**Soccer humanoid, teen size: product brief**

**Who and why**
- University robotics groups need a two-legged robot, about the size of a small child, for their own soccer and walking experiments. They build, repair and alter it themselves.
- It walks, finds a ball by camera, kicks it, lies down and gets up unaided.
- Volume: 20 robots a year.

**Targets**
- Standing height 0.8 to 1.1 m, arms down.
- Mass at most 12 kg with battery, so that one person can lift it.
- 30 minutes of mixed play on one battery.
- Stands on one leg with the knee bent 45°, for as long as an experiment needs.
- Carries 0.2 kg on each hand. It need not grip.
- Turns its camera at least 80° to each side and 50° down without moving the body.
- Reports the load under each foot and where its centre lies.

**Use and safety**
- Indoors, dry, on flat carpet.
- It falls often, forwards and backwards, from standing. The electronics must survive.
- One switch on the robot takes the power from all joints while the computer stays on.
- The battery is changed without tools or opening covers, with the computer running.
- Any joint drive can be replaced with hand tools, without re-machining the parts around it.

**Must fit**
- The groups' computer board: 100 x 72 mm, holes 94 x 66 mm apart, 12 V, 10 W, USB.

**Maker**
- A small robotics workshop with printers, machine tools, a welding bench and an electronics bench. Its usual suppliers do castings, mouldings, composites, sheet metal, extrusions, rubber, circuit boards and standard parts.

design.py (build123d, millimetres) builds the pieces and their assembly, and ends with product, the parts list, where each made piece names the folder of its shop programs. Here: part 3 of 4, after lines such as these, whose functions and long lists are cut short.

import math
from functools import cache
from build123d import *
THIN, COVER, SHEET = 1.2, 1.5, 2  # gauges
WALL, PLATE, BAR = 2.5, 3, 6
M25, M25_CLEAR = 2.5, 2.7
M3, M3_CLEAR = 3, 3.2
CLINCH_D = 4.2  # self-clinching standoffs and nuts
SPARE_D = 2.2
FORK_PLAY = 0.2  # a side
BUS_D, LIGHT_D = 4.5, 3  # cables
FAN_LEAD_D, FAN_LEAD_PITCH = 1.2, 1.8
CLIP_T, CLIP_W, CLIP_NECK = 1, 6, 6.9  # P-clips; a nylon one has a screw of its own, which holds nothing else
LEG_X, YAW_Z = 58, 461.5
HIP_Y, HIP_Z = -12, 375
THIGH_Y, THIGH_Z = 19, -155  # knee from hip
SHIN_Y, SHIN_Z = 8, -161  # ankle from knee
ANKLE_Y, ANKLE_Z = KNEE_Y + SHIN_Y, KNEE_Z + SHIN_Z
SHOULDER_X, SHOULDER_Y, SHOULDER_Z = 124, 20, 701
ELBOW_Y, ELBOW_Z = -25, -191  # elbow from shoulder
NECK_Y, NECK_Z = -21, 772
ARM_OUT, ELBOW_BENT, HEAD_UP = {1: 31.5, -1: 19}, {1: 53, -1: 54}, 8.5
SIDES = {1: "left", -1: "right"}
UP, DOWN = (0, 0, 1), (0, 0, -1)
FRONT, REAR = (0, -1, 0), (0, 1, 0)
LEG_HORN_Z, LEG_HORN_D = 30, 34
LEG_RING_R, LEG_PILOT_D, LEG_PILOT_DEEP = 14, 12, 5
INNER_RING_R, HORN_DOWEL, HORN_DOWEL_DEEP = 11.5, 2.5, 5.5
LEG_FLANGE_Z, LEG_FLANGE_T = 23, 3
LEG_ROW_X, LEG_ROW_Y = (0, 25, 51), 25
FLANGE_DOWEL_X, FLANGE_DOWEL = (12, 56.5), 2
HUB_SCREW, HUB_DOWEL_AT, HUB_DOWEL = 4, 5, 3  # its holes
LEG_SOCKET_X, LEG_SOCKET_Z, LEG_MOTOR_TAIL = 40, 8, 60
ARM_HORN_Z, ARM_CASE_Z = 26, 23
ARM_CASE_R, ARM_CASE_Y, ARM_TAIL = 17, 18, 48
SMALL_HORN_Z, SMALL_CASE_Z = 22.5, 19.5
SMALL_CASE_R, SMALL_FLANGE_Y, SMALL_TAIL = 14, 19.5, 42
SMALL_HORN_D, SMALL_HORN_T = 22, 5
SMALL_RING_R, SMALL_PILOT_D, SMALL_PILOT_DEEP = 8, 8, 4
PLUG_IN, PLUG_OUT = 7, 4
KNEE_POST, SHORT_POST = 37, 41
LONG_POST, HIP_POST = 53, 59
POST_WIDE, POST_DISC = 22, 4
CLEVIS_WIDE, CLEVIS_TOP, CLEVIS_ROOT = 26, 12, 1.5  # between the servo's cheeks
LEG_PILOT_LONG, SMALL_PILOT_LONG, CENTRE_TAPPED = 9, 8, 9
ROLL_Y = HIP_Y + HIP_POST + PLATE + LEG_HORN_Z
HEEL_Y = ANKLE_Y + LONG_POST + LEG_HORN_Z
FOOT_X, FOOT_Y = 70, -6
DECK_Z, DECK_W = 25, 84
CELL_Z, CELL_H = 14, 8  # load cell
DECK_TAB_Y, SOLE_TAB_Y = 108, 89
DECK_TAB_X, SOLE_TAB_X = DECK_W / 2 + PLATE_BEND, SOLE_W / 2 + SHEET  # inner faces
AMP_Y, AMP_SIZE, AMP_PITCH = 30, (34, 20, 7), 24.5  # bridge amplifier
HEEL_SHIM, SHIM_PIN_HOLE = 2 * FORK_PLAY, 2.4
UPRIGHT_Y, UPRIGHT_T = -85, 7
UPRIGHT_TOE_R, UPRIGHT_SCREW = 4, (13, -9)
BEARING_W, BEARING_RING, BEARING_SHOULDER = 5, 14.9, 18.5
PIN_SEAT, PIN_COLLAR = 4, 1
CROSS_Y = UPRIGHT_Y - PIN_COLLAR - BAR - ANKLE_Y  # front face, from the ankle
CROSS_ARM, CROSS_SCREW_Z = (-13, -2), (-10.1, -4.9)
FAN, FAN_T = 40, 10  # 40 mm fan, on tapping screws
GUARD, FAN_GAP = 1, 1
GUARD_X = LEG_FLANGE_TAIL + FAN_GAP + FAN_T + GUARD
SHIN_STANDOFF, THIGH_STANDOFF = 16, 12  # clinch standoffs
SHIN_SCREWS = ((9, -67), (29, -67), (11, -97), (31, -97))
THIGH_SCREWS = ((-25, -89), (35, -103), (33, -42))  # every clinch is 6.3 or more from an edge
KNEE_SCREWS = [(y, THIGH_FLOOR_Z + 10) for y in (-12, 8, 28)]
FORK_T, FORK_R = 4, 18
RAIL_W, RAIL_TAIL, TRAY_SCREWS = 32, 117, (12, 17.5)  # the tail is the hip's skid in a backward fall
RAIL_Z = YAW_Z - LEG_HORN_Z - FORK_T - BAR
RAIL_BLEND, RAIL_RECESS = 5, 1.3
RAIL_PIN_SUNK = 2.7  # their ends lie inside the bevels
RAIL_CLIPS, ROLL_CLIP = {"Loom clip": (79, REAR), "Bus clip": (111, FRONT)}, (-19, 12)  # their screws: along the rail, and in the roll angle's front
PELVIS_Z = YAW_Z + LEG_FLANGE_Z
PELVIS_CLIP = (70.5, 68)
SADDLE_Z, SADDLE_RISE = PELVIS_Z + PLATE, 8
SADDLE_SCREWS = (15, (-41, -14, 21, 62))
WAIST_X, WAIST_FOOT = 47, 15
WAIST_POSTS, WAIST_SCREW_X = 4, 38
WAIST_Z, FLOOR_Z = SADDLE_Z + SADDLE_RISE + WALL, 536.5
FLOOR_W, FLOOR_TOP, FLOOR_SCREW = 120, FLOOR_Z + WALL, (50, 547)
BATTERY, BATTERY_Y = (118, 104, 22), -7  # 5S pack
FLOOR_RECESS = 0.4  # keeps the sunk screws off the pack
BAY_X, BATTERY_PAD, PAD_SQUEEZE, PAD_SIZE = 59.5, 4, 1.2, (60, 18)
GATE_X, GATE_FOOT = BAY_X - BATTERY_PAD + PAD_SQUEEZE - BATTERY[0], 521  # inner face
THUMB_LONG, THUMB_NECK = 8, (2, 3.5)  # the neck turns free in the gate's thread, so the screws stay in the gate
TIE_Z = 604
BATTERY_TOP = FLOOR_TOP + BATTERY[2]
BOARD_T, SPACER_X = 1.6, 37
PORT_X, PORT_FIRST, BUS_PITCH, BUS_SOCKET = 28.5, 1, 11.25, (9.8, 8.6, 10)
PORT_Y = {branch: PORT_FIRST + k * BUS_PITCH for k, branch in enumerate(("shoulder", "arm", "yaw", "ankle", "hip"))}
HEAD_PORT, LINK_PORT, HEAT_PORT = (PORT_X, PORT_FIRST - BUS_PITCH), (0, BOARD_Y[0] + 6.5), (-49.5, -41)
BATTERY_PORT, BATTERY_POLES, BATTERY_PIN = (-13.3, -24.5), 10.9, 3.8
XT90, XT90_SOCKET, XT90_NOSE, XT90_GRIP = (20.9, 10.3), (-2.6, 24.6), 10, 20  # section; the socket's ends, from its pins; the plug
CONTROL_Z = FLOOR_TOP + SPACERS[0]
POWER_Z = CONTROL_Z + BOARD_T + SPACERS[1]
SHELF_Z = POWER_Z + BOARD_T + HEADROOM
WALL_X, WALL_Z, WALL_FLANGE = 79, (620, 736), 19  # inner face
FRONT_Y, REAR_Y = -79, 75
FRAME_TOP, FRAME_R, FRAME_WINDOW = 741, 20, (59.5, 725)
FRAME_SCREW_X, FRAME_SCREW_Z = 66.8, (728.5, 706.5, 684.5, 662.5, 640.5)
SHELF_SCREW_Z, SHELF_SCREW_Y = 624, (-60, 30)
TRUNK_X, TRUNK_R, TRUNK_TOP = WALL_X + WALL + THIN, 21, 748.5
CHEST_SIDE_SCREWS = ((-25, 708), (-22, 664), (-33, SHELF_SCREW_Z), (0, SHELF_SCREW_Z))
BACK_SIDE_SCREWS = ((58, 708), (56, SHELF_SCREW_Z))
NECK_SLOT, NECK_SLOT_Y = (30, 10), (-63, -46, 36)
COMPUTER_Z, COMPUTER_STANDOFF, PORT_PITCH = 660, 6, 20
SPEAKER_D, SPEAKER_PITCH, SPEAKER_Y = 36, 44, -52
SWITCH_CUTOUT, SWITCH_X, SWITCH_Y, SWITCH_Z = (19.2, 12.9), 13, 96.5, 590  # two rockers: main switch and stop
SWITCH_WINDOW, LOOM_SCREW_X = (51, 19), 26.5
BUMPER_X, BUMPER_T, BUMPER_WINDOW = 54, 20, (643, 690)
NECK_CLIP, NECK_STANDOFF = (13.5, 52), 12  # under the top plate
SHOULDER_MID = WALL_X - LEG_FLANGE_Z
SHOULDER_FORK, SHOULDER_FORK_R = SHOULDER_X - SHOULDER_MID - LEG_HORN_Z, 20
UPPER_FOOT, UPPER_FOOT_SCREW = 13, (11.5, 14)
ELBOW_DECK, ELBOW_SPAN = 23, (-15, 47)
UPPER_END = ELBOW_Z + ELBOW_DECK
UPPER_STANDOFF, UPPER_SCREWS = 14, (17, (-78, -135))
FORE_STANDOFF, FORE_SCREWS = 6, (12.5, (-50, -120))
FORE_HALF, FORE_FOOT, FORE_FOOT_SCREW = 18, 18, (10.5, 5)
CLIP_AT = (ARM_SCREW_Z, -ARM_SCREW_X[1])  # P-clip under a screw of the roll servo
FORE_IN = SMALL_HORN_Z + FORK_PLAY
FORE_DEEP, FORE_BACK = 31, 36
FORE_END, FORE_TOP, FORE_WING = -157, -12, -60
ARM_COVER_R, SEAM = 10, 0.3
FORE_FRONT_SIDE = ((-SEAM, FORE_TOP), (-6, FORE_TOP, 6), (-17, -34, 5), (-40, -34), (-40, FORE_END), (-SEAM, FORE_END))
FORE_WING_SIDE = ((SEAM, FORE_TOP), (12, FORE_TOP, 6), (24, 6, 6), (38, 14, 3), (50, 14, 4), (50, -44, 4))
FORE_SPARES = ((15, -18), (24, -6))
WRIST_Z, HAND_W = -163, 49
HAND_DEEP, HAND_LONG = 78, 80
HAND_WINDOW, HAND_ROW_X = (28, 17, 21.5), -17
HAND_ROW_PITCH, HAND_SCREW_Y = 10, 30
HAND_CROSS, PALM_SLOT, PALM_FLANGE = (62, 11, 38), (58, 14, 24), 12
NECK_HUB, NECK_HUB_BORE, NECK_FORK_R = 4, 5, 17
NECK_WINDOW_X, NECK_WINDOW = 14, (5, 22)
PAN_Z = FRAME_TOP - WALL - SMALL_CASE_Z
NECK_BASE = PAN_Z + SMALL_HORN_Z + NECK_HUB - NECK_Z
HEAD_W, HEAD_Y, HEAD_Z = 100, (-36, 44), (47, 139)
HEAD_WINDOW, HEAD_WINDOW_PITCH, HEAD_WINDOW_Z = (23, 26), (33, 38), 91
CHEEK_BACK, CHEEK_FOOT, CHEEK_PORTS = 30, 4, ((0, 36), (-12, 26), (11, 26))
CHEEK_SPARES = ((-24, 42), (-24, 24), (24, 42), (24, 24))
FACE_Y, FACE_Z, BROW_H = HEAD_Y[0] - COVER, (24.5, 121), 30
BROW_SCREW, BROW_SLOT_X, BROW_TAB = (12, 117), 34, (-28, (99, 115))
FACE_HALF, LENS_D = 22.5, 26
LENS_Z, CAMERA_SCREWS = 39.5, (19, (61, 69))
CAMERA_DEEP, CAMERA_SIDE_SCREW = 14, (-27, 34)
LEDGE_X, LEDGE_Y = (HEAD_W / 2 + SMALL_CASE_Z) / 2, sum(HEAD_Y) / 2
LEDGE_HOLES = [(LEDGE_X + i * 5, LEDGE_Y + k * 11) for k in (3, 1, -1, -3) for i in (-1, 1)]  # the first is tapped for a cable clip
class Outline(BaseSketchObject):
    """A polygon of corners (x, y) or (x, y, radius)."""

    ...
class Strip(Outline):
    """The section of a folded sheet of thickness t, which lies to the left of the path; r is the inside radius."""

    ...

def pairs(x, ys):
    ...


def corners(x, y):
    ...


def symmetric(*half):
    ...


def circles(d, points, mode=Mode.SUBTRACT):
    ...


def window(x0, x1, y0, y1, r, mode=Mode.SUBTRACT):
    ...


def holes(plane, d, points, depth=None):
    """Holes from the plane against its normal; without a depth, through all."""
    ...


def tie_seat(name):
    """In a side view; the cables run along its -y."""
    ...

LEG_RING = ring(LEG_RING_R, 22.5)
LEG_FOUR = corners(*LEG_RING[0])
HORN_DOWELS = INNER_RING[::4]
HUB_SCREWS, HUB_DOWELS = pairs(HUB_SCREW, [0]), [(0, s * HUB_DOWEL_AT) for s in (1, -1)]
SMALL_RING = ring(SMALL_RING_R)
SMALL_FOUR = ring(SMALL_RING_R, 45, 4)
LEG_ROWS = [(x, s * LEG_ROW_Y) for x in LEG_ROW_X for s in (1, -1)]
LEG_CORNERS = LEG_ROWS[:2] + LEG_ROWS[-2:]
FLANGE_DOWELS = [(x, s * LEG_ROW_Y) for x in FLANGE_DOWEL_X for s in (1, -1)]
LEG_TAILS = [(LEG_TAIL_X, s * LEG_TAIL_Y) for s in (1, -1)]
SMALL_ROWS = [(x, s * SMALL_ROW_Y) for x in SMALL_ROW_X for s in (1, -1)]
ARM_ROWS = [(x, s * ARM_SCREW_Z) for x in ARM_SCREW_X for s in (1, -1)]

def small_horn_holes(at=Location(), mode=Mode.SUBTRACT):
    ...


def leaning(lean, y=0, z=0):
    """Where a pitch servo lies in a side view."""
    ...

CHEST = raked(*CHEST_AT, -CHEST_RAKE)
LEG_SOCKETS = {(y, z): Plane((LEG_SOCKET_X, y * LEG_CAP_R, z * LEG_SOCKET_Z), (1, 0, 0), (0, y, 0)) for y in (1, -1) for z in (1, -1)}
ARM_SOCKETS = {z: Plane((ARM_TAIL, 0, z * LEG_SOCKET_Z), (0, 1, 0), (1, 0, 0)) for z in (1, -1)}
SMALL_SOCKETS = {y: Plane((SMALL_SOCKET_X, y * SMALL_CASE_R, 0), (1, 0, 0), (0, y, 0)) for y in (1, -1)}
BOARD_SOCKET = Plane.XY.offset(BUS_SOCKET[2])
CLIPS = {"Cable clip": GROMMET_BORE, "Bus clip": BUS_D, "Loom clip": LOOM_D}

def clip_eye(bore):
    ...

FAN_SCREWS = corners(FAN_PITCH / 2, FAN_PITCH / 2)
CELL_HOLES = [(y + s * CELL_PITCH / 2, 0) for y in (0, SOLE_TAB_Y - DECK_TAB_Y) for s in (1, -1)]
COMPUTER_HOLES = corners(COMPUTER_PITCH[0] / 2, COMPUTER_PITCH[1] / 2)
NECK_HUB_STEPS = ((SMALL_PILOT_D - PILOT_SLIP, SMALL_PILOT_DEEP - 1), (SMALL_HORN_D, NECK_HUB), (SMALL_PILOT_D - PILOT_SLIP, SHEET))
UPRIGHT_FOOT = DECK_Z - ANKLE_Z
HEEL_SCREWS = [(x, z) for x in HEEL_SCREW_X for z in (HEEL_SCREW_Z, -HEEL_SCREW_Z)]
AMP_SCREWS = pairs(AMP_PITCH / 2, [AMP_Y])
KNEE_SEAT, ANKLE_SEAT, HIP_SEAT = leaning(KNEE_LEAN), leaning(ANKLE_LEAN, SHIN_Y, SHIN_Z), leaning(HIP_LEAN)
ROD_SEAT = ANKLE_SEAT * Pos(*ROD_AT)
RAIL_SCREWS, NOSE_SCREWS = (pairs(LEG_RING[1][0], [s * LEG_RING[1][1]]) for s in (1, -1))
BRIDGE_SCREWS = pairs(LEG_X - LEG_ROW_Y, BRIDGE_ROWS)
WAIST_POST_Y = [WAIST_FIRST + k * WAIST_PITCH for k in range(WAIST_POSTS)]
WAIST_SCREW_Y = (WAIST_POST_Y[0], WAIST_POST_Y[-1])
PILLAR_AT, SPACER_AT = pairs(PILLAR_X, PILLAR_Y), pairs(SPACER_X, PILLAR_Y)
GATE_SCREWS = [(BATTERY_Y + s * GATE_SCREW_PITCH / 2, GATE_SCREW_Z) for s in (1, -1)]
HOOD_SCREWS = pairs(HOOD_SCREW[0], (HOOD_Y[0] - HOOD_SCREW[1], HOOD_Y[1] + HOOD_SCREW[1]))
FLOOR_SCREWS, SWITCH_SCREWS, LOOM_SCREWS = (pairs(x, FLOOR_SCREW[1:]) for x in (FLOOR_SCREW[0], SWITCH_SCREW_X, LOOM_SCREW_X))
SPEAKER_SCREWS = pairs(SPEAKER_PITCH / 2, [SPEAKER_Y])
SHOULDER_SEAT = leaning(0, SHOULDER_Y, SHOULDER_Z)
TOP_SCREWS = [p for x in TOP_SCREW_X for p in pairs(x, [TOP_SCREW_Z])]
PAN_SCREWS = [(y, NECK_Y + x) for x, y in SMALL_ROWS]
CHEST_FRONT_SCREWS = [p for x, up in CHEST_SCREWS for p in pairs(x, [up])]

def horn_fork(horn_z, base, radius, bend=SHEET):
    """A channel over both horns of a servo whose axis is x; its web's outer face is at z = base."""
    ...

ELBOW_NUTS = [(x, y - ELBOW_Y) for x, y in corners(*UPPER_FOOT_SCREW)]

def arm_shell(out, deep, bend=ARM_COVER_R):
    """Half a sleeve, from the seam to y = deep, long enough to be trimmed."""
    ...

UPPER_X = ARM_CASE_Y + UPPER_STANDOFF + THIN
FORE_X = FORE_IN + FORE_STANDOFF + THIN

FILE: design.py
@cache
def make_forearm_plate():
    out, r = FORE_IN + SHEET, SMALL_CASE_R
    with BuildPart() as plate:
        with BuildSketch(Plane.XZ):
            Strip((out - FORE_FOOT, WRIST_Z), (out, WRIST_Z), (out, r), t=SHEET)
        extrude(amount=FORE_HALF, both=True)
        with BuildSketch(Plane.YZ):
            Outline(*symmetric((FORE_HALF, WRIST_Z), (FORE_HALF, -40, 10), (r, -24, 10), (r, r, r)))
            small_horn_holes()
            window(-9, 9, -111, -59, 6)
            window(-11, 11, -152, -129, 5)
            circles(CLINCH_D, pairs(*FORE_SCREWS))
        extrude(amount=out, mode=Mode.INTERSECT)
        holes(Plane.XY.offset(WRIST_Z + SHEET), M25_CLEAR, [(FORE_FOOT_SCREW[0], s * FORE_FOOT_SCREW[1]) for s in (1, -1)], SHEET)
    return plate.part


@cache
def make_forearm_front():
    with BuildPart() as cover:
        add(arm_shell(FORE_X, -FORE_DEEP))
        with BuildSketch(Plane.YZ):
            Outline(*FORE_FRONT_SIDE)
            circles(M25_CLEAR, pairs(*FORE_SCREWS))
        extrude(amount=FORE_X, both=True, mode=Mode.INTERSECT)
    return cover.part


@cache
def make_forearm_back():
    tangent = FORE_BACK - 2 * THIN
    with BuildPart() as cover:
        add(arm_shell(FORE_X, FORE_BACK, THIN))
        with BuildSketch(Plane.YZ):
            window(0, FORE_BACK, FORE_END, FORE_WING, 0, Mode.ADD)
        extrude(amount=FORE_X, both=True, mode=Mode.INTERSECT)
        with BuildSketch(Plane.YZ.offset(FORE_X), Plane.YZ.offset(THIN - FORE_X)):
            Outline((SEAM, FORE_WING), *FORE_WING_SIDE, (FORE_BACK, FORE_WING + 2, 2), (tangent, FORE_WING + 2, 1), (tangent, FORE_WING))
        extrude(amount=-THIN)
        holes(Plane.YZ, M25_CLEAR, pairs(*FORE_SCREWS))
        holes(Plane.YZ, 6, FORE_SPARES)
    return cover.part


HAND_ROW = [(HAND_ROW_X, k * HAND_ROW_PITCH) for k in range(-3, 4)]
HAND_SCREWS = [(HAND_ROW_X, s * HAND_SCREW_Y) for s in (1, -1)]


@cache
def make_hand_cage():
    """Origin at the wrist; the back of the hand is toward +x."""
    half, deep = HAND_W / 2, HAND_DEEP / 2
    with BuildPart() as cage:
        with BuildSketch(Plane.XZ):
            Strip((-half, -HAND_LONG), (half, -HAND_LONG), (half, 0), (-half, 0), t=WALL)
        extrude(amount=deep, both=True)
        with BuildSketch():
            window(-half, half + 10, -deep, deep, 5, Mode.ADD)
            with Locations((2, HAND_WINDOW[2]), (2, -HAND_WINDOW[2])):
                RectangleRounded(*HAND_WINDOW[:2], 3, mode=Mode.SUBTRACT)
            Circle(SMALL_PILOT_D / 2 + 0.5, mode=Mode.SUBTRACT)
            circles(SPARE_D, SMALL_RING)
            circles(M25_CLEAR, HAND_ROW)
        extrude(amount=-HAND_LONG, mode=Mode.INTERSECT)
        holes(Plane.XY, M25, corners(*FORE_FOOT_SCREW), WALL)
        with BuildSketch(Plane.YZ.offset(half)):
            with Locations((0, -HAND_LONG / 2)):
                SlotOverall(*HAND_CROSS[:2])
                SlotOverall(*HAND_CROSS[:2], rotation=90)
                Circle(HAND_CROSS[2] / 2)
        extrude(amount=-WALL, mode=Mode.SUBTRACT)
    return cage.part


@cache
def make_palm():
    half, low = HAND_W / 2, WALL - HAND_LONG
    with BuildPart() as palm:
        with BuildSketch(Plane.XZ):
            Strip((PALM_FLANGE - half, -WALL), (-half, -WALL), (-half, low), (PALM_FLANGE - half, low), t=WALL)
        extrude(amount=HAND_DEEP / 2 - 1, both=True)
        with BuildSketch(Plane.YZ):
            with Locations((0, -HAND_LONG / 2)), GridLocations(PALM_SLOT[2], 0, 3, 1):
                SlotOverall(*PALM_SLOT[:2], rotation=90)
        extrude(amount=-half, mode=Mode.SUBTRACT)
        holes(Plane.XY, M25, HAND_SCREWS)
    return palm.part


# ---- Neck and head


@cache
def make_neck_fork():
    with BuildPart() as fork:
        add(horn_fork(SMALL_HORN_Z, NECK_BASE, NECK_FORK_R))
        with BuildSketch(Plane.XY.offset(NECK_BASE)):
            small_horn_holes(mode=Mode.ADD)
            with Locations(*pairs(NECK_WINDOW_X, [0])):
                RectangleRounded(*NECK_WINDOW, 1.5)
        extrude(amount=SHEET, mode=Mode.SUBTRACT)
        with BuildSketch(Plane.YZ):
            window(-11, 11, NECK_BASE + 8, -12.5, 2, Mode.ADD)
        extrude(amount=HEAD_W / 2, both=True, mode=Mode.SUBTRACT)
    return fork.part


@cache
def make_head_side_left():
    """Cheek on the tilt servo, ledge and guard."""
    half, (front, back), (low, top) = HEAD_W / 2, HEAD_Y, HEAD_Z
    middle, edge = (front + back) / 2, SMALL_HORN_D / 2 + 2
    with BuildPart() as side:
        with BuildSketch(Plane.XZ.offset(-back)):
            Strip((SMALL_CASE_Z + SHEET, 0), (SMALL_CASE_Z + SHEET, low), (half, low), (half, top), t=SHEET)
        extrude(amount=back - front)
        with BuildSketch(Plane.YZ):
            notch = ((-edge - 4, CHEEK_FOOT, 3), (-edge, edge, 4), (edge, edge, 4), (edge + 4, CHEEK_FOOT, 3))
            Outline((front, top, 9), (front, CHEEK_FOOT, 10), *notch, (CHEEK_BACK, CHEEK_FOOT, 8), (CHEEK_BACK, low - 8, 10), (back, low - 8, 3), (back, top, 9))
            with Locations((middle + 1, HEAD_WINDOW_Z)), GridLocations(*HEAD_WINDOW_PITCH, 2, 2):
                RectangleRounded(*HEAD_WINDOW, 3, mode=Mode.SUBTRACT)
            circles(SPARE_D, [(middle + k * 16.5, z) for k in range(-2, 3) for z in (low + 8, top - 10)])
            circles(SPARE_D, [(BROW_TAB[0] - 2, z) for z in range(67, 92, 8)] + [(back - 5, z) for z in (75, 91, 115)])
            circles(M25_CLEAR, [*((BROW_TAB[0], z) for z in BROW_TAB[1]), *((y, x) for x, y in SMALL_ROWS), CAMERA_SIDE_SCREW])
            circles(5, CHEEK_PORTS)
            circles(SPARE_D, CHEEK_SPARES)
        extrude(amount=half, mode=Mode.INTERSECT)
        ledge = Plane.XY.offset(low + SHEET)
        holes(ledge, 9, [(LEDGE_X, LEDGE_Y + k * 22) for k in (-1, 0, 1)], SHEET)
        holes(ledge, M25, LEDGE_HOLES[:1], SHEET)
        holes(ledge, SPARE_D, LEDGE_HOLES[1:], SHEET)
    return side.part


@cache
def make_head_side_right():
    with BuildPart() as side:
        mirror(make_head_side_left(), Plane.YZ)
    return side.part


@cache
def make_face_plate():
    with BuildPart() as plate:
        with BuildSketch():
            window(-FACE_HALF, FACE_HALF, *FACE_Z, 2, Mode.ADD)
            circles(LENS_D + 0.4, [(0, LENS_Z)])
            circles(M25_CLEAR, pairs(*CAMERA_SCREWS) + pairs(BROW_SCREW[0], BROW_SCREW[1:]))
        extrude(amount=COVER)
    return plate.part


@cache
def make_brow_strip():
    out, front, top = HEAD_W / 2 - SHEET, FACE_Y + COVER, FACE_Z[1]
    with BuildPart() as strip:
        with BuildSketch(Plane.XY.offset(top)):
            Strip((-out, BROW_TAB[0] + 4), (-out, front), (out, front), (out, BROW_TAB[0] + 4), t=WALL)
        extrude(amount=-BROW_H)
        with BuildSketch(Plane.XZ):
            with Locations(*pairs(BROW_SLOT_X, [top - BROW_H / 2])):
                SlotOverall(8, 2.7)
            circles(M25, pairs(BROW_SCREW[0], BROW_SCREW[1:]), Mode.ADD)
        extrude(amount=-FACE_Y, mode=Mode.SUBTRACT)
        holes(Plane.YZ, M25, [(BROW_TAB[0], z) for z in BROW_TAB[1]])
    return strip.part


# ---- Assembly: each call places copies on a body and gives the step that puts them in
# Every screw into metal goes in with medium thread locker. Each cable is plugged in before the cover over it goes on.
# A leg's feeds are laid and tied before its covers go on; their upper ends hang loose until the leg is on the pelvis.

PLACES, BODIES = {}, {"trunk": []}
JOINS, JOINTS, DRIVES = [], [], []
WORLD, SIDE_VIEW, FRONT_VIEW = Location(), Plane.YZ.location, Plane.XZ.location

# The leg servo gives 7.5 N m continuously and 15 at peak, the small one 2.5 and 5; where less is listed, the current limit is set lower.
# It gets up from its knees: 4 N m on each elbow for a second.
AXES = {  # range from upright standing; rated and peak N m; degrees a second
    "hip yaw": ((-40, 40), 6, 6, 240),  # beyond about 20, the other leg must turn along
    "hip roll": ((-15, 40), 7.5, 12, 240),  # beyond 5 in, the other leg must lean along
    "hip pitch": ((-25, 100), 7.5, 12, 300),
    "knee": ((0, 130), 7.5, 15, 300),  # beyond 95, the toes must rise, as in a squat
    "ankle pitch": ((-35, 50), 7.5, 12, 300),  # at 51 the shin meets the deck
    "ankle roll": ((-25, 25), 7.5, 10, 240),
    "shoulder pitch": ((-90, 170), 7.5, 12, 270),
    "shoulder roll": ((-5, 100), 3, 6, 270),  # the last degree inward only with the arm swung off the trunk's screws
    "elbow": ((0, 130), 2.5, 5, 270),
    "neck pan": ((-90, 90), 1.5, 1.5, 300),
    "neck tilt": ((-30, 60), 1.5, 1.5, 300),
}


def frame(origin, x, z):
    return Plane(origin, x, z).location


def spot(at, point=(0, 0, 0)):
    return [round(v, 3) for v in (at * Pos(*point)).position]


def toward(at, way):
    return [round(v, 5) for v in ((at * Pos(*way)).position - at.position).normalized()]


def place(piece, body, at):
    PLACES.setdefault(piece, []).append(at)
    name = f"{piece}-{len(PLACES[piece])}"
    BODIES.setdefault(body, []).append(name)
    return name


def last(piece):
    return f"{piece}-{len(PLACES[piece])}"


def step(names, way=None, travel=30, at=WORLD):
    return {"put": names, "from": toward(at, way), "travel": travel} if way else {"put": names}


def put(piece, body, at=WORLD, way=None, travel=30, join=None):
    """way: where it comes from, in its own frame; join: (the other copy, how)."""
    name = place(piece, body, at)
    if join:
        JOINS.append([name, *join])
    return step([name], way, travel, at)


def group(name, steps, way, travel=30, at=WORLD):
    return [{"group": name, "steps": steps}, step(["@" + name], way, travel, at)]


def screws(length, body, face, points, kind="Screw M2.5"):
    """Screws whose heads bear on the xy plane of face."""
    return step([place(f"{kind}x{length}", body, face * Pos(*p)) for p in points], UP, length + 1, face)


def end(at, side, z):
    """The face at z on one side of a part that is alike on both; its x stays."""
    return at * Rot(90 - 90 * side, 0, 0) * Pos(0, 0, z)


def flank(at, side, x):
    """The face x to one side of a link, with its axes along the link's y (times side) and z."""
    return at * frame((side * x, 0, 0), (0, side, 0), (side, 0, 0))


def flank_screws(length, body, at, x, points, kind="Screw M2.5"):
    return [screws(length, body, flank(at, side, x), [(side * y, z) for y, z in points], kind) for side in SIDES]


def standoffs(length, body, sheet, face, points):
    """Pressed in from behind the sheet, whose far face is face."""
    names = [place(f"Standoff M2.5x{length}", body, face * Pos(*p)) for p in points]
    JOINS.extend([name, sheet, "press"] for name in names)  # clinched: the sheet flows into a groove
    return step(names, DOWN, length + 1, face)


def clinch_nuts(d, body, sheet, face, points):
    names = [place(f"Clinch nut M{d}", body, face * Pos(*p)) for p in points]
    JOINS.extend([name, sheet, "press"] for name in names)  # likewise
    return step(names, UP, 5, face)


def servo(kind, case_body, case_at, output_body, output_at, way=None, travel=40):
    return step([place(f"{kind} servo case", case_body, case_at), place(f"{kind} servo output", output_body, output_at)], way, travel, case_at)


def drive(side, axis, pair, on, moves, at, way, posed=0):
    name, (span, rated, peak, speed) = f"{side} {axis}".strip(), AXES[axis]
    JOINTS.append({"name": name, "type": "hinge", "on": on, "moves": moves, "at": spot(at), "axis": list(way), "range": [v - posed for v in span]})
    DRIVES.append({"joint": name, "by": pair["put"], "rated": rated, "peak": peak, "speed": speed})


def pilot(kind, body, horn):
    deep, long, screw = (LEG_PILOT_DEEP, LEG_PILOT_LONG, (16, "Screw M3")) if kind == "Leg" else (SMALL_PILOT_DEEP, SMALL_PILOT_LONG, (12, "Screw M2.5"))
    return [put(f"{kind} pilot", body, horn * Pos(0, 0, -deep), UP, 12), screws(screw[0], body, horn * Pos(0, 0, long - deep), [(0, 0)], screw[1])]


def plug(body, pair, case_at, socket):
    return put("Bus plug", body, case_at * socket.location, UP, PLUG_IN + 0.5, (pair["put"][0], "press"))


def on_hub(output, side):
    """A post whose clevis screws go in from that side."""
    return output * frame((0, 0, 0), (0, 0, -side), (-1, 0, 0))


def spring_pins(d, length, body, face, points, seat):
    """Driven in until they are flush with face."""
    names = [place(f"Spring pin {d}x{length}", body, face * Pos(*p, -length)) for p in points]
    JOINS.extend([name, seat, "press"] for name in names)
    return step(names, UP, length + 1, face)


def fix_clevis(body, post_at, seat):
    cheek = post_at * Plane.XZ.offset(CLEVIS_WIDE / 2).location
    return [spring_pins(HUB_DOWEL, CLEVIS_WIDE, body, cheek, HUB_DOWELS, seat), screws(CLEVIS_WIDE - 1, body, cheek, HUB_SCREWS, "Screw M3")]


def fix_disc(body, post_at, length, seat, screw, dowel):
    back = end(post_at, -1, POST_DISC - length)
    return [spring_pins(HORN_DOWEL, dowel, body, back, HORN_DOWELS, seat), screws(screw, body, back, LEG_FOUR, "Cap screw M2.5")]


def clip(kind, body, at, screw):
    return [put(kind, body, at, UP, 10), screws(screw, body, at * Pos(0, 0, CLIP_T), [(0, 0)])]


def tie(piece, body, at, seat):
    return {**put(piece, body, at, join=(seat, "tie")), "in_place": "tied"}


def plate_tie(name, body, link, side, face, plate):
    """On the outer (1) or inner (-1) face of that side's plate."""
    return tie(name, body, end(link * SIDE_VIEW * tie_seat(name), side * face, face * (LEG_FLANGE_Z + SHEET / 2) + SHEET / 2), plate)


def flange_screws(length, body, case_at, z, points):
    return [screws(length, body, end(case_at, side, z), [(x, side * y) for x, y in points]) for side in SIDES]


def cooler(name, body, case_at, way):
    top = case_at * frame((GUARD_X, 0, 0), REAR, (1, 0, 0))
    steps = [put("Fan guard", body, case_at), put("Fan", body, top * Pos(0, 0, -GUARD), DOWN, 25), screws(9.5, body, top, FAN_SCREWS[::3], "Tapping screw 4.2")]
    return [*group(f"{name} cooler", steps, way, 50, case_at), *flange_screws(8, body, case_at, LEG_FLANGE_Z + SHEET + FORK_PLAY + GUARD, LEG_TAILS)]


def leg_plate(piece, standoff, points, body, at, side):
    plate = put(piece, body, at * SIDE_VIEW * Pos(0, 0, side * (LEG_FLANGE_Z + SHEET / 2) - SHEET / 2))
    posts = standoffs(standoff, body, last(piece), flank(at, side, LEG_FLANGE_Z), [(side * y, z) for y, z in points])
    return group(f"{body} plate {side}", [plate, posts], (side, 0, 0))


def leg_frames(s):
    hip = Pos(s * LEG_X, HIP_Y, HIP_Z)
    knee = hip * Pos(0, THIGH_Y, THIGH_Z)
    roll, heel = (frame((s * LEG_X, y, z), (s, 0, 0), (0, -s, 0)) for y, z in ((ROLL_Y, HIP_Z), (HEEL_Y, ANKLE_Z)))
    return hip, knee, knee * Pos(0, SHIN_Y, SHIN_Z), roll, heel


def arm_frames(s):
    upper = Pos(s * SHOULDER_X, SHOULDER_Y, SHOULDER_Z) * Rot(0, -s * ARM_OUT[s], 0)
    elbow = upper * Pos(0, ELBOW_Y, ELBOW_Z)
    return Pos(s * SHOULDER_MID, 0, 0) * SIDE_VIEW * SHOULDER_SEAT, upper, elbow, elbow * Rot(-ELBOW_BENT[s], 0, 0)


def clip_frame(s):
    return arm_frames(s)[1] * frame((-s * (ARM_CASE_Y + SHEET), *CLIP_AT), REAR, (-s, 0, 0))


def leg_clips(s):
    inward, flange = (-s, 0, 0), LEG_FLANGE_Z
    return {
        "trunk": frame((s * LOOM_SCREW_X, REAR_Y + SHEET, FLOOR_SCREW[1]), (s, 0, 0), REAR),
        "pelvis": frame((s * PELVIS_CLIP[0], PELVIS_CLIP[1], PELVIS_Z + PLATE), inward, UP),
        **{kind: frame((s * LEG_X, y, RAIL_Z + BAR), way, UP) for kind, (y, way) in RAIL_CLIPS.items()},
        "roll": frame((s * (LEG_X + ROLL_CLIP[0]), HIP_Y + HIP_POST, HIP_Z + ROLL_CLIP[1]), inward, FRONT),
        "heel": frame((s * LEG_X, HEEL_Y + flange, ANKLE_Z + LEG_ROW_Y), UP, REAR),
    }


def neck_clips(s):
    (x, y), under_plate = LEDGE_HOLES[0], frame((s * NECK_CLIP[0], NECK_CLIP[1], FRAME_TOP - NECK_STANDOFF), (-s, 0, 0), DOWN)
    return under_plate, HEAD * frame((s * x, y, HEAD_Z[0] + SHEET), REAR, UP)


def yaw_frame(s):
    return Pos(s * LEG_X, 0, YAW_Z) * Rot(0, 0, 90)


PAN = Pos(0, NECK_Y, PAN_Z) * Rot(0, 0, 90)
NECK = Pos(0, NECK_Y, NECK_Z)
HEAD = NECK * Rot(-HEAD_UP, 0, 0)
TILT = HEAD * SIDE_VIEW * Rot(0, 0, 90)
ARM_SEAT = frame((0, 0, 0), DOWN, REAR)
CELL_SEATS = [turn * Pos(DECK_TAB_X, DECK_TAB_Y, 0) for turn in (Rot(0, 0, 0), Rot(0, 180, 0), Rot(180, 0, 0), Rot(0, 0, 180))]
COMPUTER_AT = frame((0, REAR_Y + COMPUTER_STANDOFF, COMPUTER_Z), (-1, 0, 0), REAR)
SWITCHES = {s: (name, frame((s * SWITCH_X, SWITCH_Y, SWITCH_Z), (1, 0, 0), REAR)) for s, name in zip(SIDES, ("Main switch", "Servo switch"))}
POWER_TOP = POWER_Z + BOARD_T
PORTS = {(branch, s): Pos(s * PORT_X, y, POWER_TOP) * Rot(0, 0, s * 90) for s in SIDES for branch, y in PORT_Y.items()} | {("head", 1): Pos(*HEAD_PORT, POWER_TOP) * Rot(0, 0, 90)}
BATTERY_SOCKET = Pos(*BATTERY_PORT, POWER_TOP) * Rot(0, 0, 180)


def build_foot(s, foot):
    side, at = SIDES[s], Pos(s * FOOT_X, FOOT_Y, 0)
    heel = frame((s * LEG_X, HEEL_Y, ANKLE_Z), (s, 0, 0), (0, s, 0))
    bracket, wall = Pos(0, FORK_PLAY, 0) * heel, LEG_FLANGE_Z + FORK_PLAY + SHEET
    cells, upright = [at * Pos(0, 0, CELL_Z) * seat for seat in CELL_SEATS], Pos(s * LEG_X, UPRIGHT_Y, ANKLE_Z)
    gland = Pos(s * (LEG_X + LEG_SOCKET_X), HEEL_Y - LEG_SOCKET_Z, DECK_Z)
    steps = [put(f"Deck {side}", foot, at), put("Deck grommet", foot, gland, UP, 8, (last(f"Deck {side}"), "snap")), step([place("Load cell", foot, cell) for cell in cells], DOWN, 20)]
    steps += [screws(8, foot, cell * SIDE_VIEW * Pos(0, 0, PLATE), CELL_HOLES[:2], "Cap screw M3") for cell in cells]
    steps += [put("Bridge amplifier", foot, at * Pos(0, AMP_Y, DECK_Z - PLATE), DOWN), screws(8, foot, at * Pos(0, 0, DECK_Z), AMP_SCREWS), put("Sole", foot, at, DOWN)]
    steps += [screws(8, foot, cell * SIDE_VIEW * Pos(0, 0, SOLE_TAB_X - DECK_TAB_X + SHEET), CELL_HOLES[2:], "Cap screw M3") for cell in cells]
    steps += [
        put("Sole pad", foot, at, DOWN, 10, (last("Sole"), "glue")),
        put("Heel bracket", foot, bracket, FRONT),
        screws(5, foot, bracket * FRONT_VIEW * Pos(0, 0, DECK_Z + SHEET - ANKLE_Z), HEEL_SCREWS, "Screw M3"),
        put("Ankle upright", foot, upright, UP),
        screws(6, foot, upright * Pos(0, 0, UPRIGHT_FOOT + PLATE), pairs(UPRIGHT_SCREW[0], UPRIGHT_SCREW[1:]), "Screw M3"),
    ]
    steps = [*group(f"{side} foot", steps, DOWN, 60), put("Heel shim", foot, heel * Pos(0, 0, s * (LEG_FLANGE_Z + HEEL_SHIM / 2)), (1, 0, 0), 75)]
    steps += [spring_pins(FLANGE_DOWEL, 6, foot, end(bracket, k, wall), [(x, k * y) for x, y in FLANGE_DOWELS[::2]], last("Heel bracket")) for k in SIDES]
    return [*steps, *flange_screws(6, foot, bracket, wall, LEG_ROWS[::2])]


def build_leg(s):
    side = SIDES[s]
    fork, joint, thigh, shin, cross, foot = (f"{side} {link}" for link in ("hip fork", "hip cross", "thigh", "shin", "ankle cross", "foot"))
    hip, knee, ankle, roll, heel = leg_frames(s)
    hip_case, knee_case, ankle_case = hip * SIDE_VIEW * HIP_SEAT, knee * SIDE_VIEW * KNEE_SEAT, knee * SIDE_VIEW * ANKLE_SEAT
    hip_out, knee_out, ankle_out = hip * SIDE_VIEW * leaning(90), knee * SIDE_VIEW * leaning(0), ankle * SIDE_VIEW * leaning(90)
    roll_out, out, clips = frame(spot(roll), (s, 0, 0), FRONT), LEG_FLANGE_Z + SHEET, leg_clips(s)

    ankle_servo = servo("Leg", shin, ankle_case, cross, ankle_out)
    knee_servo = servo("Leg", shin, knee_case, thigh, knee_out, DOWN)
    steps = [ankle_servo]
    for k in SIDES:
        steps += [*leg_plate("Shin plate", SHIN_STANDOFF, SHIN_SCREWS, shin, knee, k), screws(6, shin, end(ankle_case, k, out), LEG_CORNERS)]
        if k == 1:
            steps += [knee_servo, put("Cross rod", shin, knee * SIDE_VIEW * ROD_SEAT * Pos(0, 0, -LEG_FLANGE_Z), DOWN)]
        steps += [screws(6, shin, end(knee_case, k, out), LEG_ROWS), screws(8, shin, end(knee * SIDE_VIEW * ROD_SEAT, k, out), [(0, 0)])]
        if k == -s:
            steps += [plate_tie(name, shin, knee, k, face, last("Shin plate")) for name, face in (("Pair tie", 1), ("Plate tie", -1))]
    steps += [plug(shin, knee_servo, knee_case, LEG_SOCKETS[k, k * s]) for k in SIDES]
    steps += [plug(shin, ankle_servo, ankle_case, LEG_SOCKETS[key]) for key in ((-1, -1), (-1, 1), (1, -s))]
    steps += [*cooler(f"{side} ankle", shin, ankle_case, (1, 0, 0)), *cooler(f"{side} knee", shin, knee_case, FRONT)]

    heel_servo, long_post = servo("Leg", foot, heel, cross, heel), on_hub(ankle_out, 1)
    heel_steps = [heel_servo, put("Long post", cross, long_post, DOWN, 10), *fix_disc(cross, long_post, LONG_POST, last("Long post"), 10, 8)]
    heel_steps += [plug(foot, heel_servo, heel, LEG_SOCKETS[1, s]), *clip("Bus clip", foot, clips["heel"], 6)]
    steps += [*group(f"{side} heel", heel_steps, REAR, 50), *fix_clevis(cross, long_post, last("Long post"))]
    for k in SIDES:
        steps += pilot("Leg", cross, end(ankle_out, k, LEG_HORN_Z))
        steps += [put("Ankle link", cross, ankle * SIDE_VIEW * Pos(0, 0, k * (LEG_HORN_Z + PLATE / 2) - PLATE / 2), (0, 0, k), 10)]
        steps += [screws(8, cross, end(ankle_out, k, LEG_HORN_Z + PLATE), LEG_FOUR)]
    steps += [*build_foot(s, foot), plug(foot, heel_servo, heel, LEG_SOCKETS[1, -s])]  # the foot's lead is plugged in on top, once the foot is on
    plate = ankle * Pos(0, CROSS_Y + BAR, 0) * FRONT_VIEW
    bearing = plate * Pos(0, 0, -PIN_COLLAR - BEARING_W)  # pressed on the pin by its inner ring; the outer ring then slides into the upright
    pivot = [put("Cross plate", cross, plate), put("Ankle pin", cross, end(plate, -1, -PIN_SEAT), UP, 10, (last("Cross plate"), "press"))]
    pivot += [step([place("Bearing outer ring", foot, bearing), place("Bearing inner ring", cross, bearing)], REAR, 10)]
    JOINS.append([last("Ankle pin"), last("Bearing inner ring"), "press"])
    steps += group(f"{side} cross plate", pivot, FRONT)
    steps += flank_screws(8, cross, ankle, LEG_HORN_Z + PLATE, [(CROSS_Y + BAR / 2 + 0.5, z) for z in CROSS_SCREW_Z])

    knee_post = on_hub(knee_out, 1)
    steps += [put("Knee post", thigh, knee_post, UP, 40), *fix_clevis(thigh, knee_post, last("Knee post"))]
    steps += [put("Knee plate", thigh, hip, UP, 10), screws(6, thigh, knee_post * Pos(0, 0, KNEE_POST + PLATE), LEG_RING)]
    for k in SIDES:
        steps += leg_plate("Thigh plate", THIGH_STANDOFF, THIGH_SCREWS, thigh, hip, k)
        if k == -s:
            steps += [plate_tie("Loom tie", thigh, hip, k, 1, last("Thigh plate"))]
    steps += flank_screws(5, thigh, hip, out, KNEE_SCREWS, "Screw M3")
    hip_servo = servo("Leg", thigh, hip_case, joint, hip_out, (-1, 0, 0), 80)
    steps += [hip_servo, *flange_screws(6, thigh, hip_case, out, LEG_CORNERS), *cooler(f"{side} hip", thigh, hip_case, FRONT)]
    steps += [plug(thigh, hip_servo, hip_case, LEG_SOCKETS[k, k * s]) for k in SIDES]

    roll_servo, roll_post, hip_post = servo("Leg", fork, roll, joint, roll_out), on_hub(roll_out, s), on_hub(hip_out, -1)
    roll_steps = [roll_servo, put("Short post", joint, roll_post, UP, 40), *fix_clevis(joint, roll_post, last("Short post"))]
    roll_steps += [put("Roll angle", joint, roll_out, (-1, 0, 0), 10), screws(6, joint, roll_post * Pos(0, 0, SHORT_POST + PLATE), LEG_FOUR)]
    roll_steps += [put("Hip post", joint, hip_post, DOWN, 10), *fix_disc(joint, hip_post, HIP_POST, last("Hip post"), 12, 12)]
    roll_steps += [*(plug(fork, roll_servo, roll, LEG_SOCKETS[1, k]) for k in SIDES), *clip("Loom clip", joint, clips["roll"], 4)]
    steps += [*group(f"{side} hip", roll_steps, REAR, 50), *fix_clevis(joint, hip_post, last("Hip post"))]
    steps += [put("Shin cover", shin, knee, FRONT, 130), *flank_screws(6, shin, knee, LEG_FLANGE_Z + SHIN_STANDOFF + THIN, SHIN_SCREWS)]
    steps += [put(f"Thigh cover {side}", thigh, hip, FRONT, 100), *flank_screws(6, thigh, hip, LEG_FLANGE_Z + THIGH_STANDOFF + THIN, THIGH_SCREWS)]

    drive(side, "hip roll", roll_servo, fork, joint, hip, (0, -s, 0))
    drive(side, "hip pitch", hip_servo, joint, thigh, hip, (-1, 0, 0))
    drive(side, "knee", knee_servo, thigh, shin, knee, (1, 0, 0))
    drive(side, "ankle pitch", ankle_servo, shin, cross, ankle, (-1, 0, 0))
    drive(side, "ankle roll", heel_servo, cross, foot, ankle, (0, -s, 0))
    steps, wall, tray = group(f"{side} leg", steps, DOWN, 40), LEG_FLANGE_Z + FORK_PLAY + WALL, f"Hip tray-{list(SIDES).index(s) + 1}"
    steps += [spring_pins(FLANGE_DOWEL, 6, fork, end(roll, k, wall), [(x, k * y) for x, y in FLANGE_DOWELS[::2]], tray) for k in SIDES]
    return [*steps, *flange_screws(8, fork, roll, wall, LEG_ROWS[::2]), *(done for kind in RAIL_CLIPS for done in clip(kind, fork, clips[kind], 6))]


def build_pelvis():
    steps, servos = [put("Pelvis plate", "trunk", Pos(0, 0, PELVIS_Z))], {}
    for s, side in SIDES.items():
        yaw = yaw_frame(s)
        servos[s] = servo("Leg", "trunk", yaw, f"{side} hip fork", yaw, DOWN)
        steps += [servos[s], screws(8, "trunk", end(yaw, 1, LEG_FLANGE_Z + PLATE), LEG_CORNERS + LEG_TAILS), *clip("Bus clip", "trunk", leg_clips(s)["pelvis"], 4)]
        steps += [plug("trunk", servos[s], yaw, LEG_SOCKETS[k, -1]) for k in SIDES]
        drive(side, "hip yaw", servos[s], "trunk", f"{side} hip fork", yaw, (0, 0, s))
    under = Pos(0, 0, YAW_Z - LEG_FLANGE_Z - SHEET)
    steps += [put("Pelvis bridge", "trunk", under, DOWN), screws(6, "trunk", under * Rot(0, 180, 0), BRIDGE_SCREWS)]
    for s, side in SIDES.items():
        fork, yaw, roll, rail = f"{side} hip fork", yaw_frame(s), leg_frames(s)[3], Pos(s * LEG_X, 0, RAIL_Z)
        steps += [
            put("Short post", fork, on_hub(yaw, -s), UP, 40),
            *fix_clevis(fork, on_hub(yaw, -s), last("Short post")),
            put("Hip fork", fork, Pos(s * LEG_X, 0, YAW_Z), FRONT, 70),
            *(done for k in SIDES for done in pilot("Leg", fork, end(yaw, k, LEG_HORN_Z))),
            screws(8, fork, on_hub(yaw, -s) * Pos(0, 0, SHORT_POST + FORK_T), LEG_FOUR),
            put("Hip rail", fork, rail, DOWN),
            spring_pins(HORN_DOWEL, 12, fork, rail * Pos(0, 0, RAIL_PIN_SUNK) * Rot(0, 180, 0), HORN_DOWELS, last("Hip rail")),
            screws(16, fork, rail * Rot(0, 180, 0), RAIL_SCREWS, "Sunk screw M2.5"),
            screws(14, fork, rail * Pos(0, 0, RAIL_RECESS) * Rot(0, 180, 0), NOSE_SCREWS, "Sunk screw M2.5"),
            put("Hip tray", fork, roll, FRONT),
            screws(8, fork, roll * FRONT_VIEW * Pos(0, 0, HIP_Z + WALL - RAIL_Z), corners(*TRAY_SCREWS), "Screw M3"),
        ]
    return steps

def build_trunk():
    body, middle = "trunk", sum(WAIST_SCREW_Y) / 2
    feet, back = pairs(WAIST_SCREW_X, WAIST_SCREW_Y), frame((0, REAR_Y + SHEET, 0), (-1, 0, 0), REAR)
    waist = [put("Waist saddle", body), step([place("Waist bracket", body, Pos(s * WAIST_X, middle, WAIST_Z) * Rot(0, 0, 90 - 90 * s)) for s in SIDES], UP)]
    waist += [screws(5, body, Pos(0, 0, WAIST_Z - WALL) * Rot(0, 180, 0), pairs(WAIST_SCREW_X, WAIST_POST_Y))]
    steps = [*group("waist", waist, UP), screws(6, body, Pos(0, 0, SADDLE_Z + WALL), pairs(*SADDLE_SCREWS), "Screw M3")]
    floor, under = [put("Trunk floor", body)], Pos(0, 0, FLOOR_Z) * Rot(0, 180, 0)
    floor += [clinch_nuts(M3, body, last("Trunk floor"), SIDE_VIEW * Pos(0, 0, GATE_X + WALL), GATE_SCREWS)]
    for piece, points, length, kind in (("Spacer M3x30", SPACER_AT, 8, "Screw M3"), ("Trunk pillar", PILLAR_AT, 12, "Screw M4")):
        floor += [step([place(piece, body, Pos(*p, FLOOR_TOP)) for p in points], UP, 10), screws(length, body, under, points, kind)]
    steps += [*group("floor", floor, UP), screws(5, body, Pos(0, 0, FLOOR_TOP - FLOOR_RECESS), feet, "Sunk screw M2.5")]
    steps += [put("Battery pad", body, SIDE_VIEW * Pos(BATTERY_Y, BATTERY_TOP - PAD_SIZE[1] / 2, BAY_X), DOWN, 10, (last("Trunk floor"), "glue"))]
    steps += [put("Battery hood", body, WORLD, UP, 80), screws(4, body, Pos(0, 0, FLOOR_TOP + THIN), HOOD_SCREWS)]
    steps += [put("Control board", body, Pos(0, 0, CONTROL_Z), UP, 70), step([place("Spacer M3x11", body, Pos(*p, CONTROL_Z + BOARD_T)) for p in SPACER_AT], UP, 10)]
    board = [put("Power board", body, Pos(0, 0, POWER_Z))]
    board += [put(piece, body, at, UP, 10, (last("Power board"), "solder")) for piece, at in (*(("Bus socket", at) for at in PORTS.values()), ("Battery socket", BATTERY_SOCKET))]
    steps += [*group("power board", board, UP, 60), screws(6, body, Pos(0, 0, POWER_TOP), SPACER_AT, "Screw M3")]
    steps += [plug(body, socket, at, BOARD_SOCKET) for socket, at in zip(board[1:], PORTS.values())]
    shelf = Pos(0, 0, SHELF_Z + WALL)  # the pillars carry the chest, and the boards only themselves
    steps += [put("Trunk shelf", body, WORLD, UP), screws(12, body, shelf, PILLAR_AT, "Screw M4")]
    for k, (x, y) in enumerate(PILLAR_AT[2:], 3):
        steps += [tie("Cable tie", body, Pos(x, y, TIE_Z) * Rot(0, 0, 90 - math.copysign(90, x)), f"Trunk pillar-{k}")]
    steps += [put("Speaker", body, shelf * Pos(0, SPEAKER_Y), UP), screws(5, body, shelf * Pos(0, 0, SHEET), SPEAKER_SCREWS)]

    shoulders = {}
    for s, side in SIDES.items():
        case = arm_frames(s)[0]
        shoulders[s] = servo("Leg", body, case, f"{side} shoulder", case, (0, 0, -s))
        wall = [put(f"Side wall {side}", body), shoulders[s], screws(6, body, end(case, s, LEG_FLANGE_Z + WALL), LEG_ROWS, "Sunk screw M2.5")]
        wall += [plug(body, shoulders[s], case, LEG_SOCKETS[-1, -s])]
        steps += group(f"{side} wall", wall, (s, 0, 0), 70)
        drive(side, "shoulder pitch", shoulders[s], body, f"{side} shoulder", case, (-1, 0, 0))
    steps += flank_screws(5, body, WORLD, WALL_X + WALL, [(y, SHELF_SCREW_Z) for y in SHELF_SCREW_Y], "Sunk screw M2.5")

    rear = [put("Rear frame", body, back * Pos(0, 0, -SHEET))]
    rear += [standoffs(COMPUTER_STANDOFF, body, last("Rear frame"), COMPUTER_AT * Pos(0, 0, -COMPUTER_STANDOFF), COMPUTER_HOLES)]
    rear += [put("Computer", body, COMPUTER_AT, UP), screws(6, body, COMPUTER_AT * Pos(0, 0, BOARD_T), COMPUTER_HOLES)]
    steps += [*group("rear frame", rear, REAR), screws(5, body, back, pairs(FRAME_SCREW_X, FRAME_SCREW_Z[1::3]) + FLOOR_SCREWS)]
    switches = [put("Switch bracket", body), *(put(name, body, at, UP, 25, (last("Switch bracket"), "snap")) for name, at in SWITCHES.values())]
    steps += [*group("switches", switches, REAR), screws(8, body, back * Pos(0, 0, SHEET), SWITCH_SCREWS)]
    for s in SIDES:
        steps += clip("Loom clip", body, leg_clips(s)["trunk"], 4)
        steps += [put("Back bumper", body, SIDE_VIEW * Pos(0, 0, s * (BUMPER_X + BUMPER_T / 2) - BUMPER_T / 2), (1, 0, 0), 10, (last("Rear frame"), "glue"))]
    front = Pos(0, FRONT_Y, 0) * FRONT_VIEW
    steps += [put("Front frame", body, front, (0, 1, 0), 110), screws(5, body, front * Pos(0, 0, SHEET), pairs(FRAME_SCREW_X, FRAME_SCREW_Z[::3]))]
    steps += [put("Chest brace", body, Pos(0, 0, FRAME_SCREW_Z[2]), FRONT), screws(8, body, front * Pos(0, 0, 2 * SHEET), pairs(FRAME_SCREW_X, FRAME_SCREW_Z[2:3]))]

    pan = servo("Small", body, PAN, "neck", PAN, DOWN)
    top = [put("Top plate", body), pan, screws(6, body, Pos(0, 0, FRAME_TOP), PAN_SCREWS), *(plug(body, pan, PAN, socket) for socket in SMALL_SOCKETS.values())]
    top += [standoffs(NECK_STANDOFF, body, last("Top plate"), Pos(0, 0, FRAME_TOP) * Rot(0, 180, 0), pairs(NECK_CLIP[0], NECK_CLIP[1:]))]
    top += [done for s in SIDES for done in clip("Cable clip", body, neck_clips(s)[0], 6)]
    top += [put("Neck grommet", body, Pos(0, NECK_SLOT_Y[-1], FRAME_TOP), UP, 8, (last("Top plate"), "snap"))]
    top += [put("Neck hub", "neck", PAN * Pos(0, 0, SMALL_HORN_Z - NECK_HUB_STEPS[0][1]), UP), put("Neck fork", "neck", NECK, UP), screws(10, "neck", NECK * Pos(0, 0, NECK_BASE + SHEET), SMALL_FOUR)]
    steps += [*group("top plate", top, UP, 60), screws(5, body, front * Pos(0, 0, SHEET), TOP_SCREWS), screws(5, body, back, TOP_SCREWS)]
    drive("", "neck pan", pan, body, "neck", PAN, UP)

    steps += [put("Chest cover", body, WORLD, FRONT, 150), screws(4, body, CHEST.location, CHEST_FRONT_SCREWS)]
    steps += [put("Carrying strap", body, Pos(0, 0, FRAME_SCREW_Z[0]), REAR), screws(8, body, back * Pos(0, 0, SHEET), pairs(FRAME_SCREW_X, FRAME_SCREW_Z[:1]))]
    steps += [put("Back cover", body, WORLD, REAR, 100)]
    steps += flank_screws(4, body, WORLD, TRUNK_X, CHEST_SIDE_SCREWS + BACK_SIDE_SCREWS)
    for s, side in SIDES.items():
        horn, fork = end(arm_frames(s)[0], s, LEG_HORN_Z), frame((s * SHOULDER_X, SHOULDER_Y, SHOULDER_Z), REAR, (s, 0, 0))
        steps += [*pilot("Leg", f"{side} shoulder", horn), put("Shoulder fork", f"{side} shoulder", fork, UP), screws(8, f"{side} shoulder", fork * Pos(0, 0, SHEET - SHOULDER_FORK), LEG_RING)]
    return steps


def build_arm(s):
    side = SIDES[s]
    shoulder, arm, forearm = (f"{side} {link}" for link in ("shoulder", "upper arm", "forearm"))
    _, upper, elbow, fore = arm_frames(s)
    roll_case, roll_out = upper * ARM_SEAT, frame(spot(upper), (1, 0, 0), REAR)
    elbow_case, elbow_out, hand = elbow * SIDE_VIEW, fore * SIDE_VIEW, fore * Pos(0, 0, WRIST_Z) * Rot(0, 0, 90 - 90 * s)

    elbow_servo = servo("Small", arm, elbow_case, forearm, elbow_out, FRONT, 50)
    steps = [put("Elbow bracket", arm, elbow)]
    steps += [clinch_nuts(M25, arm, last("Elbow bracket"), elbow * Pos(0, 0, ELBOW_DECK - SHEET) * Rot(0, 180, 0), ELBOW_NUTS)]
    for k in SIDES:
        at = upper * Rot(0, 0, 90 - 90 * k)
        plate = [put("Upper arm plate", arm, at), standoffs(UPPER_STANDOFF, arm, last("Upper arm plate"), flank(at, 1, ARM_CASE_Y), pairs(*UPPER_SCREWS))]
        steps += group(f"{side} upper arm plate {k}", plate, UP, 20, upper)
    steps += [screws(6, arm, upper * Pos(0, 0, UPPER_END + SHEET), corners(*UPPER_FOOT_SCREW))]
    roll_servo = servo("Arm", arm, roll_case, shoulder, roll_out, (-1, 0, 0), 50)
    steps += [roll_servo, *(plug(arm, roll_servo, roll_case, socket) for socket in ARM_SOCKETS.values())]
    for k in SIDES:
        steps += [screws(6, arm, flank(upper, k, ARM_CASE_Y + SHEET), [(k * y, -x) for x, y in ARM_ROWS if k == s or (y, -x) != CLIP_AT])]
    steps += clip("Cable clip", arm, clip_frame(s), 6)
    steps += group(f"{side} elbow servo", [step(elbow_servo["put"]), plug(arm, elbow_servo, elbow_case, SMALL_SOCKETS[1])], DOWN, 50, upper)
    steps += flange_screws(6, arm, elbow_case, SMALL_CASE_Z + FORK_PLAY + SHEET, SMALL_ROWS)

    fore_steps = [put("Hand cage", forearm, hand), put("Palm", forearm, hand, (-1, 0, 0), 20)]
    fore_steps += [screws(5, forearm, hand, HAND_SCREWS), screws(5, forearm, end(hand, -1, HAND_LONG), HAND_SCREWS)]
    for k in SIDES:
        at = fore * Rot(0, 0, 90 - 90 * k)
        plate = [put("Forearm plate", forearm, at), standoffs(FORE_STANDOFF, forearm, last("Forearm plate"), flank(at, 1, FORE_IN), pairs(*FORE_SCREWS))]
        fore_steps += group(f"{side} forearm plate {k}", plate, UP, 20, fore)
    fore_steps += [screws(5, forearm, fore * Pos(0, 0, WRIST_Z + SHEET), corners(*FORE_FOOT_SCREW))]
    steps += group(f"{side} forearm frame", fore_steps, DOWN, 40, fore)
    for k in SIDES:
        steps += [*pilot("Small", forearm, end(elbow_out, k, SMALL_HORN_Z)), screws(6, forearm, end(elbow_out, k, FORE_IN + SHEET), SMALL_FOUR)]
    steps += [put("Forearm front cover", forearm, fore, FRONT, 50), put("Forearm back cover", forearm, fore, REAR, 50), *flank_screws(5, forearm, fore, FORE_X, pairs(*FORE_SCREWS))]

    steps = group(f"{side} arm", steps, DOWN, 60, upper)
    for k in SIDES:
        steps += [*pilot("Small", shoulder, end(roll_out, k, ARM_HORN_Z)), screws(6, shoulder, end(roll_out, k, ARM_HORN_Z + FORK_PLAY + SHEET), SMALL_FOUR)]
    steps += [put(f"Upper arm front cover {side}", arm, upper, FRONT, 45), put(f"Upper arm back cover {side}", arm, upper, REAR, 45)]
    steps += flank_screws(6, arm, upper, UPPER_X, pairs(*UPPER_SCREWS))
    drive(side, "shoulder roll", roll_servo, shoulder, arm, upper, (0, -s, 0), ARM_OUT[s])
    drive(side, "elbow", elbow_servo, arm, forearm, elbow, toward(upper, (-1, 0, 0)), ELBOW_BENT[s])
    return steps


def build_head():
    face, output = HEAD * Pos(0, FACE_Y, 0) * FRONT_VIEW, NECK * SIDE_VIEW
    tilt = servo("Small", "head", TILT, "neck", output)
    steps = [tilt, plug("head", tilt, TILT, SMALL_SOCKETS[-1]), *(put(f"Head side {side}", "head", HEAD, (s, 0, 0)) for s, side in SIDES.items())]
    steps += flange_screws(6, "head", TILT, SMALL_CASE_Z + SHEET, SMALL_ROWS)
    steps += [put("Camera", "head", HEAD, FRONT), *flank_screws(6, "head", HEAD, SMALL_CASE_Z + SHEET, [CAMERA_SIDE_SCREW])]
    steps += [put("Brow strip", "head", HEAD, UP, 50), *flank_screws(5, "head", HEAD, HEAD_W / 2, [(BROW_TAB[0], z) for z in BROW_TAB[1]])]
    steps += [put("Face plate", "head", face * Pos(0, 0, -COVER), UP), screws(4, "head", face, pairs(*CAMERA_SCREWS)), screws(4, "head", face, pairs(BROW_SCREW[0], BROW_SCREW[1:]))]
    steps += [done for s in SIDES for done in clip("Cable clip", "head", neck_clips(s)[1], 4)]
    steps = group("head", steps, UP, 40)
    for k in SIDES:
        steps += [*pilot("Small", "neck", end(output, k, SMALL_HORN_Z)), screws(6, "neck", end(output, k, SMALL_HORN_Z + FORK_PLAY + SHEET), SMALL_FOUR)]
    drive("", "neck tilt", tilt, "neck", "head", NECK, (1, 0, 0), -HEAD_UP)
    return steps


def load_battery():
    """As at every change of the pack, with all covers on."""
    body, gate, right = "trunk", SIDE_VIEW * Pos(0, 0, GATE_X), (-1, 0, 0)
    steps = [put("Battery", body, Pos(GATE_X + BATTERY[0] / 2, BATTERY_Y, FLOOR_TOP), right, 130), put("Battery gate", body, gate, DOWN, 10)]
    steps += [screws(THUMB_LONG, body, end(gate, -1, SHEET), [(y, -z) for y, z in GATE_SCREWS], "Thumb screw M3")]
    return [*steps, put("Battery plug", body, BATTERY_SOCKET, (1, 0, 0), 3 * XT90_NOSE, (last("Battery socket"), "press"))]


ORDER = [*build_pelvis(), *build_leg(1), *build_leg(-1), *build_trunk(), *load_battery(), *build_arm(1), *build_arm(-1), *build_head()]


# ---- Cables: points on bodies, each with its direction; each loop is long enough for the whole range of its joints

POLES = ("red rubber", "black rubber")


def via(body, at, *rows):
    return [[body, spot(at, point), toward(at, way)] for point, way in rows]


def fixed(*rows):
    return via("trunk", WORLD, *rows)


def leaves(body, case_at, socket):
    return via(body, case_at * socket.location, ((0, 0, PLUG_OUT), UP))


def enters(body, case_at, socket):
    return via(body, case_at * socket.location, ((0, 0, PLUG_OUT), DOWN))


def mirrored(s, body, at, *rows):
    """Rows as on the left side."""
    return via(body, at, *(((s * x, y, z), (s * i, j, k)) for (x, y, z), (i, j, k) in rows))


def arc(centre, r, *stops):
    """Rows round a centre (y, z), over its top to the front; with r negative, the other way round. A stop is an angle, x, and the slope in x."""
    stops = [(math.radians(angle), x, slope) for angle, x, slope in stops]
    return [((x, centre[0] - r * math.sin(a), centre[1] + r * math.cos(a)), (slope, -math.cos(a), -math.sin(a))) for a, x, slope in stops]


def clipped(body, at, kind, way, beside=(0, 0)):
    reach, _, high = clip_eye(CLIPS[kind])
    return [[body, spot(at, (reach + beside[0], 0, high + beside[1])), list(way)]]


def tied(name, body, link, side, face, lane=0):
    """lane: how many cables' widths behind the tie's middle."""
    x = side * (LEG_FLANGE_Z + SHEET / 2 + face * (SHEET + BUS_D) / 2)
    return via(body, link * SIDE_VIEW * tie_seat(name), ((lane * BUS_D, 0, x), (0, -1, 0)))


def from_board(port, plug_high):
    return fixed(*(((*port, POWER_TOP + up), UP) for up in (0, plug_high)))


def from_port(branch, s):
    return leaves("trunk", PORTS[branch, s], BOARD_SOCKET)


def cable(d, *runs, finish="black rubber"):
    return {"d": d, "finish": finish, "through": [point for run in runs for point in run]}


def fan_leads(body, case_at, y, z):
    rows = (((45, y * 30, z * 5), (4, -y, -3 * z)), ((57, y * 24.5, z), (3, -y, 0)), ((GUARD_X - FAN_T / 2, y * FAN / 2, 0), (3, -y, 0)))
    places = [case_at * Pos(0, 0, k * FAN_LEAD_PITCH / 2) for k in SIDES]
    return [cable(FAN_LEAD_D, leaves(body, at, LEG_SOCKETS[y, z]), via(body, at, *rows), finish=colour) for at, colour in zip(places, POLES)]
